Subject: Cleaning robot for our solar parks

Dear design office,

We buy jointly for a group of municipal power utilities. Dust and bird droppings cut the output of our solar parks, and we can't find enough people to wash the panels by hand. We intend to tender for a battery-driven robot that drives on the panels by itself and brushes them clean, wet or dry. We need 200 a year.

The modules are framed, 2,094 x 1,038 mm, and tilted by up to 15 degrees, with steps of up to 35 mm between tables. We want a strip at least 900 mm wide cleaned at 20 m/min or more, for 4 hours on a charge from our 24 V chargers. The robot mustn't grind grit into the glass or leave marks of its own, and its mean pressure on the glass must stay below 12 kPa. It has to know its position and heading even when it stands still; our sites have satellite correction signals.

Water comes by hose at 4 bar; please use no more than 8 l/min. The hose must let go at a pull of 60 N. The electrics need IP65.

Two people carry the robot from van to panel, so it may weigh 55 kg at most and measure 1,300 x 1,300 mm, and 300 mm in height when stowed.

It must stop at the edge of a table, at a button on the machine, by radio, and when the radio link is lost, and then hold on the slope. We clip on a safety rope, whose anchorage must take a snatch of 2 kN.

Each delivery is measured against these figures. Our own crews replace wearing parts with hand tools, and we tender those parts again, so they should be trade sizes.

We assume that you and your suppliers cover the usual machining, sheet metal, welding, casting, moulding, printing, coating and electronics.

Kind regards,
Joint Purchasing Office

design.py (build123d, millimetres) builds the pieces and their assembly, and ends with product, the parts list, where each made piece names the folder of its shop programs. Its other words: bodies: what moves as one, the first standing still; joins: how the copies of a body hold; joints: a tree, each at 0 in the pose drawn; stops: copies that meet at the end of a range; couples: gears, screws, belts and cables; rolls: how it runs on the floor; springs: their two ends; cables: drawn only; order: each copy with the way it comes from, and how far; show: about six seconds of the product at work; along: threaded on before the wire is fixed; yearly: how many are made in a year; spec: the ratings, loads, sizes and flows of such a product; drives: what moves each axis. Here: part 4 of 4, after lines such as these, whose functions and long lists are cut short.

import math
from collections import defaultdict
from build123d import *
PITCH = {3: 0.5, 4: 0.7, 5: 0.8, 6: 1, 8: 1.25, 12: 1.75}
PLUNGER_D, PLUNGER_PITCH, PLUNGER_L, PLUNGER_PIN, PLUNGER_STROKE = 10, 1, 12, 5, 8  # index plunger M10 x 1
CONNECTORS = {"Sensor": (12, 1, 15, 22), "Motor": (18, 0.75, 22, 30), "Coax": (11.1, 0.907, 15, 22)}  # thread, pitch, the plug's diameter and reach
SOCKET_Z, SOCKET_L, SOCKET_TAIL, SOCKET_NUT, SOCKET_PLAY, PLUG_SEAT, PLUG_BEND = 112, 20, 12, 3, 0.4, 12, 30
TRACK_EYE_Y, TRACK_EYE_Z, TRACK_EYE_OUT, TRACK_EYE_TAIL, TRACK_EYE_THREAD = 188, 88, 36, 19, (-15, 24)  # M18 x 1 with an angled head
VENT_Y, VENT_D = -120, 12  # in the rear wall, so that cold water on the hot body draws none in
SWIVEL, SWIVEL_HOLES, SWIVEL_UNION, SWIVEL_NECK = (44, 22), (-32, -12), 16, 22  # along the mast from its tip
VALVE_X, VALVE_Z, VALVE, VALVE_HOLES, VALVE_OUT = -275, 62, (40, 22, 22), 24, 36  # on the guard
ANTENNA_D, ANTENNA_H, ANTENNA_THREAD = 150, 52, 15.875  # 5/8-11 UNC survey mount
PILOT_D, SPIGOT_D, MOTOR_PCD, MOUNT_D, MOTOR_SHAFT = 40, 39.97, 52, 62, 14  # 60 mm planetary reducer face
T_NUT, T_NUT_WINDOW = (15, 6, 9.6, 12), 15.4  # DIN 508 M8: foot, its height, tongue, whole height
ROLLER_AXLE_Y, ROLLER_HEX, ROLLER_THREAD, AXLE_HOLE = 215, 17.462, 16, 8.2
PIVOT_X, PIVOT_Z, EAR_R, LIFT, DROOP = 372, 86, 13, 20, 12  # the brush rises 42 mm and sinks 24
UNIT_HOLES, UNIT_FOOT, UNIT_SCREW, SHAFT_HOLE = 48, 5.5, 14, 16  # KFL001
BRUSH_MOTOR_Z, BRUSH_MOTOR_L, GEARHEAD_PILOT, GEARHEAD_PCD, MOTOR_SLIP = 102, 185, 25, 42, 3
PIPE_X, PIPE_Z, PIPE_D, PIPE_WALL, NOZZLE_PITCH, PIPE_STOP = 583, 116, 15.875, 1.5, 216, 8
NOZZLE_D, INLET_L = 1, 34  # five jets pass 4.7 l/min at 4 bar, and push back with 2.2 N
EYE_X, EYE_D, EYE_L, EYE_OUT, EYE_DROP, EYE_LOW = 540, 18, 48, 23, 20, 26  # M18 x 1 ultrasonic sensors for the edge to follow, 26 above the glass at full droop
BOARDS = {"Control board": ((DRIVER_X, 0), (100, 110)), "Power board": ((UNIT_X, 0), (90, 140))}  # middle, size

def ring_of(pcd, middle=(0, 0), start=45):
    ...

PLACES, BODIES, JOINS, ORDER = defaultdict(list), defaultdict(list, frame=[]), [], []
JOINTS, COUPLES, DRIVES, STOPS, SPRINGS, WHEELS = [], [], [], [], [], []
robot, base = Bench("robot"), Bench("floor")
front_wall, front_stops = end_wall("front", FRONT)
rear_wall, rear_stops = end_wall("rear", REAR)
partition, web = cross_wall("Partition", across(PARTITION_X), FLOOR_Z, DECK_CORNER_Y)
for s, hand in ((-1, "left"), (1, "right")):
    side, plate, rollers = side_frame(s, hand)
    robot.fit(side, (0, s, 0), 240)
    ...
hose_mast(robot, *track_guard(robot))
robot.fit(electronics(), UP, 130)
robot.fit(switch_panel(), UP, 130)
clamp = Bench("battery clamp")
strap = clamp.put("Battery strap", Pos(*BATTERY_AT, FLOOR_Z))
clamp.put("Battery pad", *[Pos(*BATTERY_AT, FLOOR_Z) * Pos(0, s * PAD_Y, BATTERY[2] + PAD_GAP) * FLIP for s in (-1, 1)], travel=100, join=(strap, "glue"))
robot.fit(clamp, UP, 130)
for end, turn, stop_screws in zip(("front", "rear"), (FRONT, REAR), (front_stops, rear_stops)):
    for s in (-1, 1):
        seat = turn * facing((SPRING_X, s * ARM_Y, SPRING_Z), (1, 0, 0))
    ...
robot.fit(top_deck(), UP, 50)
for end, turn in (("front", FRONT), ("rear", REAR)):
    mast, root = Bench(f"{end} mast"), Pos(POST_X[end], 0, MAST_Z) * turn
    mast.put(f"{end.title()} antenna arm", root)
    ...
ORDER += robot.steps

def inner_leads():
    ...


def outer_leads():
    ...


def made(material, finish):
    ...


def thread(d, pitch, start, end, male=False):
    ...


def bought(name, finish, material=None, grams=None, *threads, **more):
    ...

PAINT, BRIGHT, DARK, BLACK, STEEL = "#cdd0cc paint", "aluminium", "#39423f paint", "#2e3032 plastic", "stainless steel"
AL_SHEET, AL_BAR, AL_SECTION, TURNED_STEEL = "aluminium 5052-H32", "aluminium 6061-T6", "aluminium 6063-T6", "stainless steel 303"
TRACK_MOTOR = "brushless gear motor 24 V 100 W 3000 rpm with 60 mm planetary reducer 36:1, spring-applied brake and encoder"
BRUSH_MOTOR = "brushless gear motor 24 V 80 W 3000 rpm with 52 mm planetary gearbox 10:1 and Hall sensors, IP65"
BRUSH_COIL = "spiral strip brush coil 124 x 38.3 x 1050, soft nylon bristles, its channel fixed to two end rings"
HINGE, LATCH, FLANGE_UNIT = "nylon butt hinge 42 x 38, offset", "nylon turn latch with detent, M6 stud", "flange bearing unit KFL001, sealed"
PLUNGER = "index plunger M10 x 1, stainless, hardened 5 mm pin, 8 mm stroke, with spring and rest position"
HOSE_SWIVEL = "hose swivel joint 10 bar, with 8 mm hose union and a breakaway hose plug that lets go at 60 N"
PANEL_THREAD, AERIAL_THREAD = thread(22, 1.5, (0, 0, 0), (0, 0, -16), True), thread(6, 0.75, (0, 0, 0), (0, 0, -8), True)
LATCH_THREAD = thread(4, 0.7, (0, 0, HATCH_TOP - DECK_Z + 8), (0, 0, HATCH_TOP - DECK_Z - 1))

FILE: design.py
MADE = {
    **{name: made(AL_BAR, "#b4b4b0 paint") for name in ("Left side plate", "Right side plate")},
    **{name: made(AL_SHEET, PAINT) for name in ("Deck", "Hatch", "Front wall", "Rear wall", "Floor")},
    **{name: made(AL_SHEET, BRIGHT) for name in ("Partition", "Tray", "Battery strap", "Switch panel", "Track guard", "Wheel flange")},
    **{name: made(AL_SHEET, BRIGHT) for name in ("Hood", "Sensor bracket", "Holder backing", "Mast foot", "Mast shim")},
    **{name: made(AL_SHEET, DARK) for name in ("Front antenna arm", "Rear antenna arm")},
    "Antenna post": made(AL_BAR, DARK),
    **{name: made("foam", "light grey foam") for name in ("Deck gasket", "Hatch gasket", "Battery pad")},  # soft closed-cell EPDM, 15 kPa at a third
    **{name: made("FR4", "green plastic") for name in BOARDS},
    **{name: made(AL_SECTION, BRIGHT) for name in ("Beam", "Corner bracket", "Brush tube", "Stiffener")},
    **{name: made(AL_BAR, BRIGHT) for name in ("Drive wheel", "Idler wheel", "Guard post", "Idler block", "Hose mast post", "Hose mast", "Tether block")},
    **{name: made(AL_BAR, BRIGHT) for name in ("Bearing housing", "Motor spacer", "Spacer ring", "Tension guide", "Head arm", "Pipe holder")},
    **{name: made(AL_BAR, BRIGHT) for name in ("Front drive plate", "Front idle plate", "Rear drive plate", "Rear idle plate")},
    **{name: made(TURNED_STEEL, STEEL) for name in ("Drive shaft", "Idler axle", "Roller axle", "Shaft sleeve", "Drive stub", "Idle stub")},
    **{name: made("stainless steel 304", STEEL) for name in ("Tension slide", "Spray pipe")},
    **{name: made("stainless steel 304", STEEL) for name in ("Front spring", "Rear spring")},
    **{name: made("acetal (POM)", "#cfcfca plastic") for name in ("Roller", "Spring seat")},
    "Belt cover": made("ASA", BLACK),
}
MADE["Roller axle"]["threads"] = [thread(8, PITCH[8], (0, 0, 0), (0, 0, ROLLER_THREAD), True)]
NORMS = {
    "Cap screw": "ISO4762", "Button screw": "ISO7380", "Countersunk screw": "ISO10642", "Set screw": "ISO4026", "Hexagon bolt": "ISO4017",
    "Lock nut": "ISO7040", "Thin nut": "ISO4035", "Washer": "ISO7089", "Clinch nut": "CLINCH", "Standoff": "STANDOFF",
}
SPRAY_FITTINGS = {"Spray tee": "tee", "Spray elbow": "end tee with flushing plug", "Spray inlet": "end tee with 8 mm hose union"}
STANDARD = {
    **{name: f"{norm} {name.split()[-1]}" for kind, norm in NORMS.items() for name in PLACES if name.startswith(kind)},
    "Vent nut": "ISO4035 M12x1.5", "Aerial nut": "ISO4035 M6x0.75",  # the fine-pitch nuts that come with vent and aerials
    "E-clip": "DIN6799 8", "Dowel pin": "ISO2338 5x10",
}
CONNECTOR_NAMES = {"Sensor": "M12, 5 poles, 30 V 4 A, IP67", "Motor": "M18, 3 poles of 10 A and 5 for signals, IP67", "Coax": "TNC, IP67"}


def connector(kind):
    (d, pitch, *_), name = CONNECTORS[kind], CONNECTOR_NAMES[kind]
    along = lambda z0, z1, male=False: thread(d, pitch, (0, 0, z0), (0, 0, z1), male)
    return {
        f"{kind} socket": bought(f"sealed bulkhead socket {name}", STEEL, "zinc", None, along(0, SOCKET_L, True)),
        f"{kind} socket nut": bought(f"nut of the bulkhead socket {name}", STEEL, "zinc", None, along(0, SOCKET_NUT)),
        f"{kind} plug": bought(f"angled plug with coupling nut {name}", BLACK, "PA6", None, along(PLUG_SEAT, SOCKET_L)),
    }


BOUGHT = {
    **{name: bought(norm, STEEL) for name, norm in STANDARD.items()},
    **{
        f"Bearing {size} {ring} ring": bought(f"sealed ball bearing {size}-2RS", finish, "bearing steel 100Cr6")
        for ring, finish in (("inner", STEEL), ("outer", "blackened steel")) for size in (6000, 6002)
    },
    **connector("Sensor"), **connector("Motor"), **connector("Coax"),
    "Membrane vent": bought("membrane vent M12 x 1.5, IP67", BLACK, "PA6", None, thread(VENT_D, 1.5, (0, 0, 0), (0, 0, -10), True)),
    "Grommet": bought("cable grommet 32 x 26", "black rubber", "rubber EPDM"),
    "Corner seal": bought("silicone seam sealant", "grey rubber", "silicone"),
    "Circlip 32": bought("circlip DIN 472 32 x 1.2", STEEL, "stainless spring steel 301", flexible=True),
    "Key 5x18": bought("parallel key DIN 6885 A 5 x 5 x 18", STEEL, "stainless steel 316"),
    "End washer": bought("wide washer 6.4 x 20 x 2", STEEL, "stainless steel 304"),
    "Idler washer": bought("wide washer 8.4 x 20 x 2", STEEL, "stainless steel 304"),
    "Guide spacer": bought("spacer 5.3 x 10 x 15", BRIGHT, AL_BAR),
    "T-nut M8": bought("T-slot nut DIN 508 M8 x 10", STEEL, "stainless steel 304", None, thread(8, 1.25, (0, 0, 0), (0, 0, T_NUT[3]))),
    "Wide washer M8": bought("wide washer ISO 7093 M8", "blackened steel", "stainless steel 304"),
    "Shaft seal": bought("radial shaft seal 20 x 30 x 7", "black rubber", "rubber NBR"),
    "Tension buffer": bought("rubber compression buffer 25 x 8.5 x 23", "black rubber", "rubber CR"),
    "Pivot bush": bought("plain flange bush 10 x 12 x 15, flange 18 x 1", BLACK, "acetal (POM)"),
    "Pivot pin": bought("shoulder screw ISO 7379 10 x 16, M8", STEEL, "stainless steel 304", None, thread(8, 1.25, (0, 0, 0), (0, 0, -13), True)),
    "Index plunger": bought(PLUNGER, STEEL, "stainless steel 303", None, thread(PLUNGER_D, PLUNGER_PITCH, (0, 0, 0), (0, 0, -PLUNGER_L), True)),
    "Index plunger pin": bought(PLUNGER, BLACK, "stainless steel 420", 10),
    "Tether eye": bought("swivel eye bolt M8, rated 300 kg in every direction", STEEL, "stainless steel 316", None, thread(8, 1.25, (0, 0, 0), (0, 0, -13), True)),
    "Slot nut": bought("T-slot nut M5 for slot 6, with sprung ball", STEEL, "stainless steel 304", None, thread(5, 0.8, (0, 0, -0.5), (0, 0, -5.2))),
    "Track": bought("endless timing belt T10-1460 x 50 with 10 mm green backing, Shore A35", "#7d9c8e rubber", "rubber", 1000),
    "Track reducer": bought(TRACK_MOTOR, BRIGHT, "steel C45", 700, *(thread(5, 0.8, (x, y, 0), (x, y, -12)) for x, y in ring_of(MOTOR_PCD))),
    "Track reducer output": bought(TRACK_MOTOR, STEEL, "steel C45", 220),
    "Track stator": bought(TRACK_MOTOR, "black paint", AL_BAR, 600),
    "Track rotor": bought(TRACK_MOTOR, STEEL, "steel C45", 200),
    "Track brake": bought(TRACK_MOTOR, "zinc steel", "steel C45", 300),
    "Track encoder": bought(TRACK_MOTOR, BLACK, "ABS", 50),
    "Brush motor": bought(BRUSH_MOTOR, "#a3a8a4 paint", AL_BAR, 1400, *(thread(5, 0.8, (x, y, 0), (x, y, -10)) for x, y in ring_of(GEARHEAD_PCD))),
    "Brush motor output": bought(BRUSH_MOTOR, STEEL, "steel C45", 130),
    "Motor pulley": bought("timing pulley HTD 20-5M-15, bore 12", BRIGHT, AL_BAR, None, thread(5, 0.8, (0, 6, 0), (0, 13, 0))),
    "Brush pulley": bought("timing pulley HTD 24-5M-15, bore 12", BRIGHT, AL_BAR, None, thread(5, 0.8, (0, 6, 0), (0, 16, 0))),
    "Brush belt": bought("timing belt HTD 425-5M-15", "#6b6d72 rubber", "rubber CR", 25),
    "Flange bearing": bought(FLANGE_UNIT, "zinc", "zinc", 55),
    "Flange bearing insert": bought(FLANGE_UNIT, STEEL, "stainless steel 420", 20, thread(4, 0.7, (0, 6, UNIT_SCREW), (0, 9.5, UNIT_SCREW))),
    "Bristle coil": bought(BRUSH_COIL, "#38363a plastic", "nylon bristle", 1100),
    "Brush ring": bought(BRUSH_COIL, BRIGHT, AL_BAR),
    "Water valve": bought(
        "solenoid water valve 24 V 5 W, 10 bar, shut without current, IP65, with two 8 mm hose unions and a moulded-on lead", "brass", "brass CW617N", 240,
        *(thread(4, 0.7, (s * VALVE_HOLES / 2, 0, 0), (s * VALVE_HOLES / 2, 8, 0)) for s in (-1, 1)),
    ),
    "Hose swivel": bought(HOSE_SWIVEL, BRIGHT, AL_BAR, None, *(thread(4, 0.7, (SWIVEL[1] / 2, 0, z), (SWIVEL[1] / 2 - 7, 0, z)) for z in SWIVEL_HOLES)),
    "Hose swivel elbow": bought(HOSE_SWIVEL, STEEL, "stainless steel 303"),
    **{name: bought(f"compression {kind} for 5/8 inch pipe, with 1 mm flat-jet nozzle", "#c9cacc plastic", "acetal (POM)") for name, kind in SPRAY_FITTINGS.items()},
    "Edge sensor": bought("ultrasonic distance sensor M18 x 1, 24 V 20 mA, 20 to 250 mm as 0 to 10 V, IP67", STEEL, "stainless steel 304", 35, thread(EYE_D, 1, (0, 0, 4), (0, 0, EYE_L - 8), True)),
    "Track sensor": bought(
        "ultrasonic distance sensor M18 x 1 with angled head, 24 V 20 mA, 20 to 250 mm as 0 to 10 V, IP67", BLACK, "PBT-GF30", 20,
        thread(EYE_D, 1, (0, 0, TRACK_EYE_THREAD[0]), (0, 0, TRACK_EYE_THREAD[1]), True),
    ),
    "Sensor nut": bought("sensor nut M18 x 1", STEEL, "stainless steel 304", None, thread(EYE_D, 1, (0, 0, 0), (0, 0, 4))),
    "Antenna": bought("GNSS survey antenna 150 mm, 5/8-11 mount, TNC, 5 V 45 mA", "white plastic", "ASA", 380, thread(ANTENNA_THREAD, 2.309, (0, 0, 0), (0, 0, 20))),
    "Antenna bolt": bought("hexagon bolt 5/8-11 UNC x 3/4", STEEL, "stainless steel 304", None, thread(ANTENNA_THREAD, 2.309, (0, 0, 0), (0, 0, -19), True)),
    "Whip aerial": bought("4G and Wi-Fi whip aerial, bulkhead mount", BLACK, "ASA", 25, AERIAL_THREAD),
    "Stub aerial": bought("868 MHz stub aerial, bulkhead mount", BLACK, "ASA", 8, AERIAL_THREAD),
    "Hinge deck leaf": bought(HINGE, "#606364 plastic", "PA6-GF30"),
    "Hinge hatch leaf": bought(HINGE, "#606364 plastic", "PA6-GF30"),
    "Latch base": bought(LATCH, BLACK, "PA6-GF30", None, thread(6, 1, (0, 0, 0), (0, 0, -8), True), LATCH_THREAD),
    "Latch bar": bought(LATCH, BLACK, "PA6-GF30"),
    "Stop button": bought("emergency stop button 22 mm, 24 V 3 A, potted back with moulded-on lead, IP69K", "red plastic", "PA6", 50, PANEL_THREAD),
    "Main switch": bought("rotary battery switch 22 mm, 48 V 50 A, IP65", BLACK, "PA6", 70, PANEL_THREAD),
    "Start button": bought("push button 22 mm, 24 V 3 A, IP65", "green plastic", "PA6", 30, PANEL_THREAD),
    "Charge socket": bought("charging socket 22 mm with cap, 30 V 10 A, IP67", BLACK, "PA6", 35, PANEL_THREAD),
    "Panel nut": bought("panel nut M22 x 1.5", BLACK, "PA6", None, thread(22, 1.5, (0, 0, 0), (0, 0, 5))),
    "Motor driver": bought("brushless motor driver 24 V 10 A with CAN, enable input and 24 V 1 A brake output", "black paint", AL_BAR, 180),
    "Navigation computer": bought("navigation computer 12 V 8 W with 4G and Wi-Fi", "dark grey paint", AL_BAR, 300),
    "Receiver": bought("dual-antenna RTK receiver 5 V 1.5 W", "blue paint", AL_BAR, 110),
    "Stop receiver": bought("radio emergency stop receiver 24 V 1.2 W, with two stop contacts in series and a start contact, 4 A", "yellow plastic", "PC-ABS", 80),
    "Inertial unit": bought("inertial unit 5 V 0.2 W", "orange paint", AL_BAR, 35),
    "Contactor": bought("DC contactor 48 V 100 A, coil 24 V 0.2 A", BLACK, "PA6-GF30", 190),
    "Battery": bought("lithium-ion battery pack 24 V 30 Ah with 50 A fuse, 10 A fuse in its charge port, protection board and thermistor", "#2a5fa8 plastic", "ABS", 6000),
}

product = {
    "name": "Tracked solar-panel cleaning robot",
    "yearly": 200,
    "pieces": {**{name: {"folder": name.lower().replace(" ", "_"), **piece} for name, piece in MADE.items()}, **BOUGHT},
    "bodies": dict(BODIES),
    "joins": JOINS,
    "joints": JOINTS,
    "stops": STOPS,
    "couples": COUPLES,
    "springs": SPRINGS,
    "drives": DRIVES,
    "rolls": {"along": [-1, 0, 0], "wheels": WHEELS},  # the wheels run on the tracks, and these lie on the glass
    # Rails: 24 V from the battery through the main switch and the power board's 30 A fuse, on 6 mm2 leads; the drives' rail behind the
    #   100 A contactor, 18 A rated and 38 A peak, with a 10 A fuse and a 1.5 mm2 lead for each driver; 24 V 3 A for the logic, behind a
    #   fuse of its own; 12 V 1 A, 5 V 1 A and 3.3 V 0.2 A from the control board. The charge lead, 1.5 mm2, has the pack's 10 A fuse.
    # Track motors (4.9 A, 10.5 A peak), brakes (0.3 A) and encoders: a motor driver each, by three leads. Brush motors (3.9 A, 8.2 A peak)
    #   and their Hall sensors: a motor driver each, through a wall socket. Water valve (0.2 A): the rear brush driver's brake output.
    #   Every plug outside takes one lead. On the M12 plugs the sensors use poles 1, 3 and 4, the valve 1 and 3, and the stop button
    #   2 and 5, so a swapped plug leaves its loop open.
    #   Each driver has a supply lead, and a lead for CAN and enable.
    # Four track sensors, whose leads lie inside the body, and two edge sensors, through wall sockets: six analogue inputs of the control
    #   board. They give distance, so a step reads apart from a drop. The track sensors guard against a fall; the edge sensors guide along
    #   a side, and are passed over while a head tilts. Antennas: the receiver. Whip aerial: the computer. Stub aerial: the stop receiver.
    #   Computer, receiver and inertial unit: a lead each to the control board. Stop receiver and both buttons: a lead each to the power board.
    # Stop circuit: the stop button and the stop receiver's contacts, which open on the operator's button or a lost link, lie in series.
    #   The start button or the receiver's start contact feeds only the coil of a relay, which holds itself while that loop is shut and the
    #   controller's pulses keep a timer going. The relay precharges the drives' rail, enables the drivers and feeds the contactor's coil.
    #   When it drops, the drivers are both disabled and cut off, brakes and valve close, and only a new start brings them back. The
    #   controller reads both rails, and doesn't start on a welded contact or on a relay that pulls in as soon as the loop shuts.
    # Steps: where the map shows one, or the leading brush's current passes its rating, the tracks drop to a creep and that brush is
    #   reversed until the track sensors have seen the edge pass.
    "cables": inner_leads() + outer_leads(),  # most leads have several cores and all end in keyed plugs; the ties that hold them are left out
    # Screws without a lock nut are set with thread locker; the body's seams and through holes are bedded in sealant, of which
    #   only the corner plugs are drawn
    "order": ORDER,
    "show": [
        {"move": {"front brush": 720, "rear brush": -720}, "seconds": 0.8, "steady": True},  # both brushes throw the dirt ahead
        {"move": {"roll": 700, "front brush": 3600, "rear brush": -3600}, "seconds": 2.2, "steady": True},
        {"move": {"roll": 780, "front head": LIFT, "front brush": 2880, "rear brush": -4500}, "seconds": 0.7, "steady": True},  # the leading brush rolls up a step
        {"move": {"roll": 1000, "front head": 0, "rear head": LIFT, "front brush": 3780, "rear brush": -5400}, "seconds": 0.7, "steady": True},
        {"move": {"roll": 300, "rear head": 0, "front brush": 1260, "rear brush": -2880}, "seconds": 2, "steady": True},
    ],
    "spec": {
        "size": [1150, 1150, 250],
        "grams": 41000,
        # 360 W is the four motors' rating. Cleaning draws about 150 W (tracks 55, brushes 65, brakes, valve and logic 30): 4 h on 85% of 720 Wh.
        "volts": 24, "watts": 360, "ip": 65, "run_hours": 4,
        "loads": [{"on": "Tether eye-1", "newtons": 2000, "way": [0, 1, 0]}, {"on": "Hose swivel elbow-1", "newtons": 60, "way": [0, 1, 0]}],
        "flows": [{"of": "water", "bar": 4, "in": [-PIPE_X, 2 * NOZZLE_PITCH + INLET_L - 3, PIPE_Z], "out": [-PIPE_X, -2 * NOZZLE_PITCH, PIPE_Z - 22], "bore": 4}],
    },
}
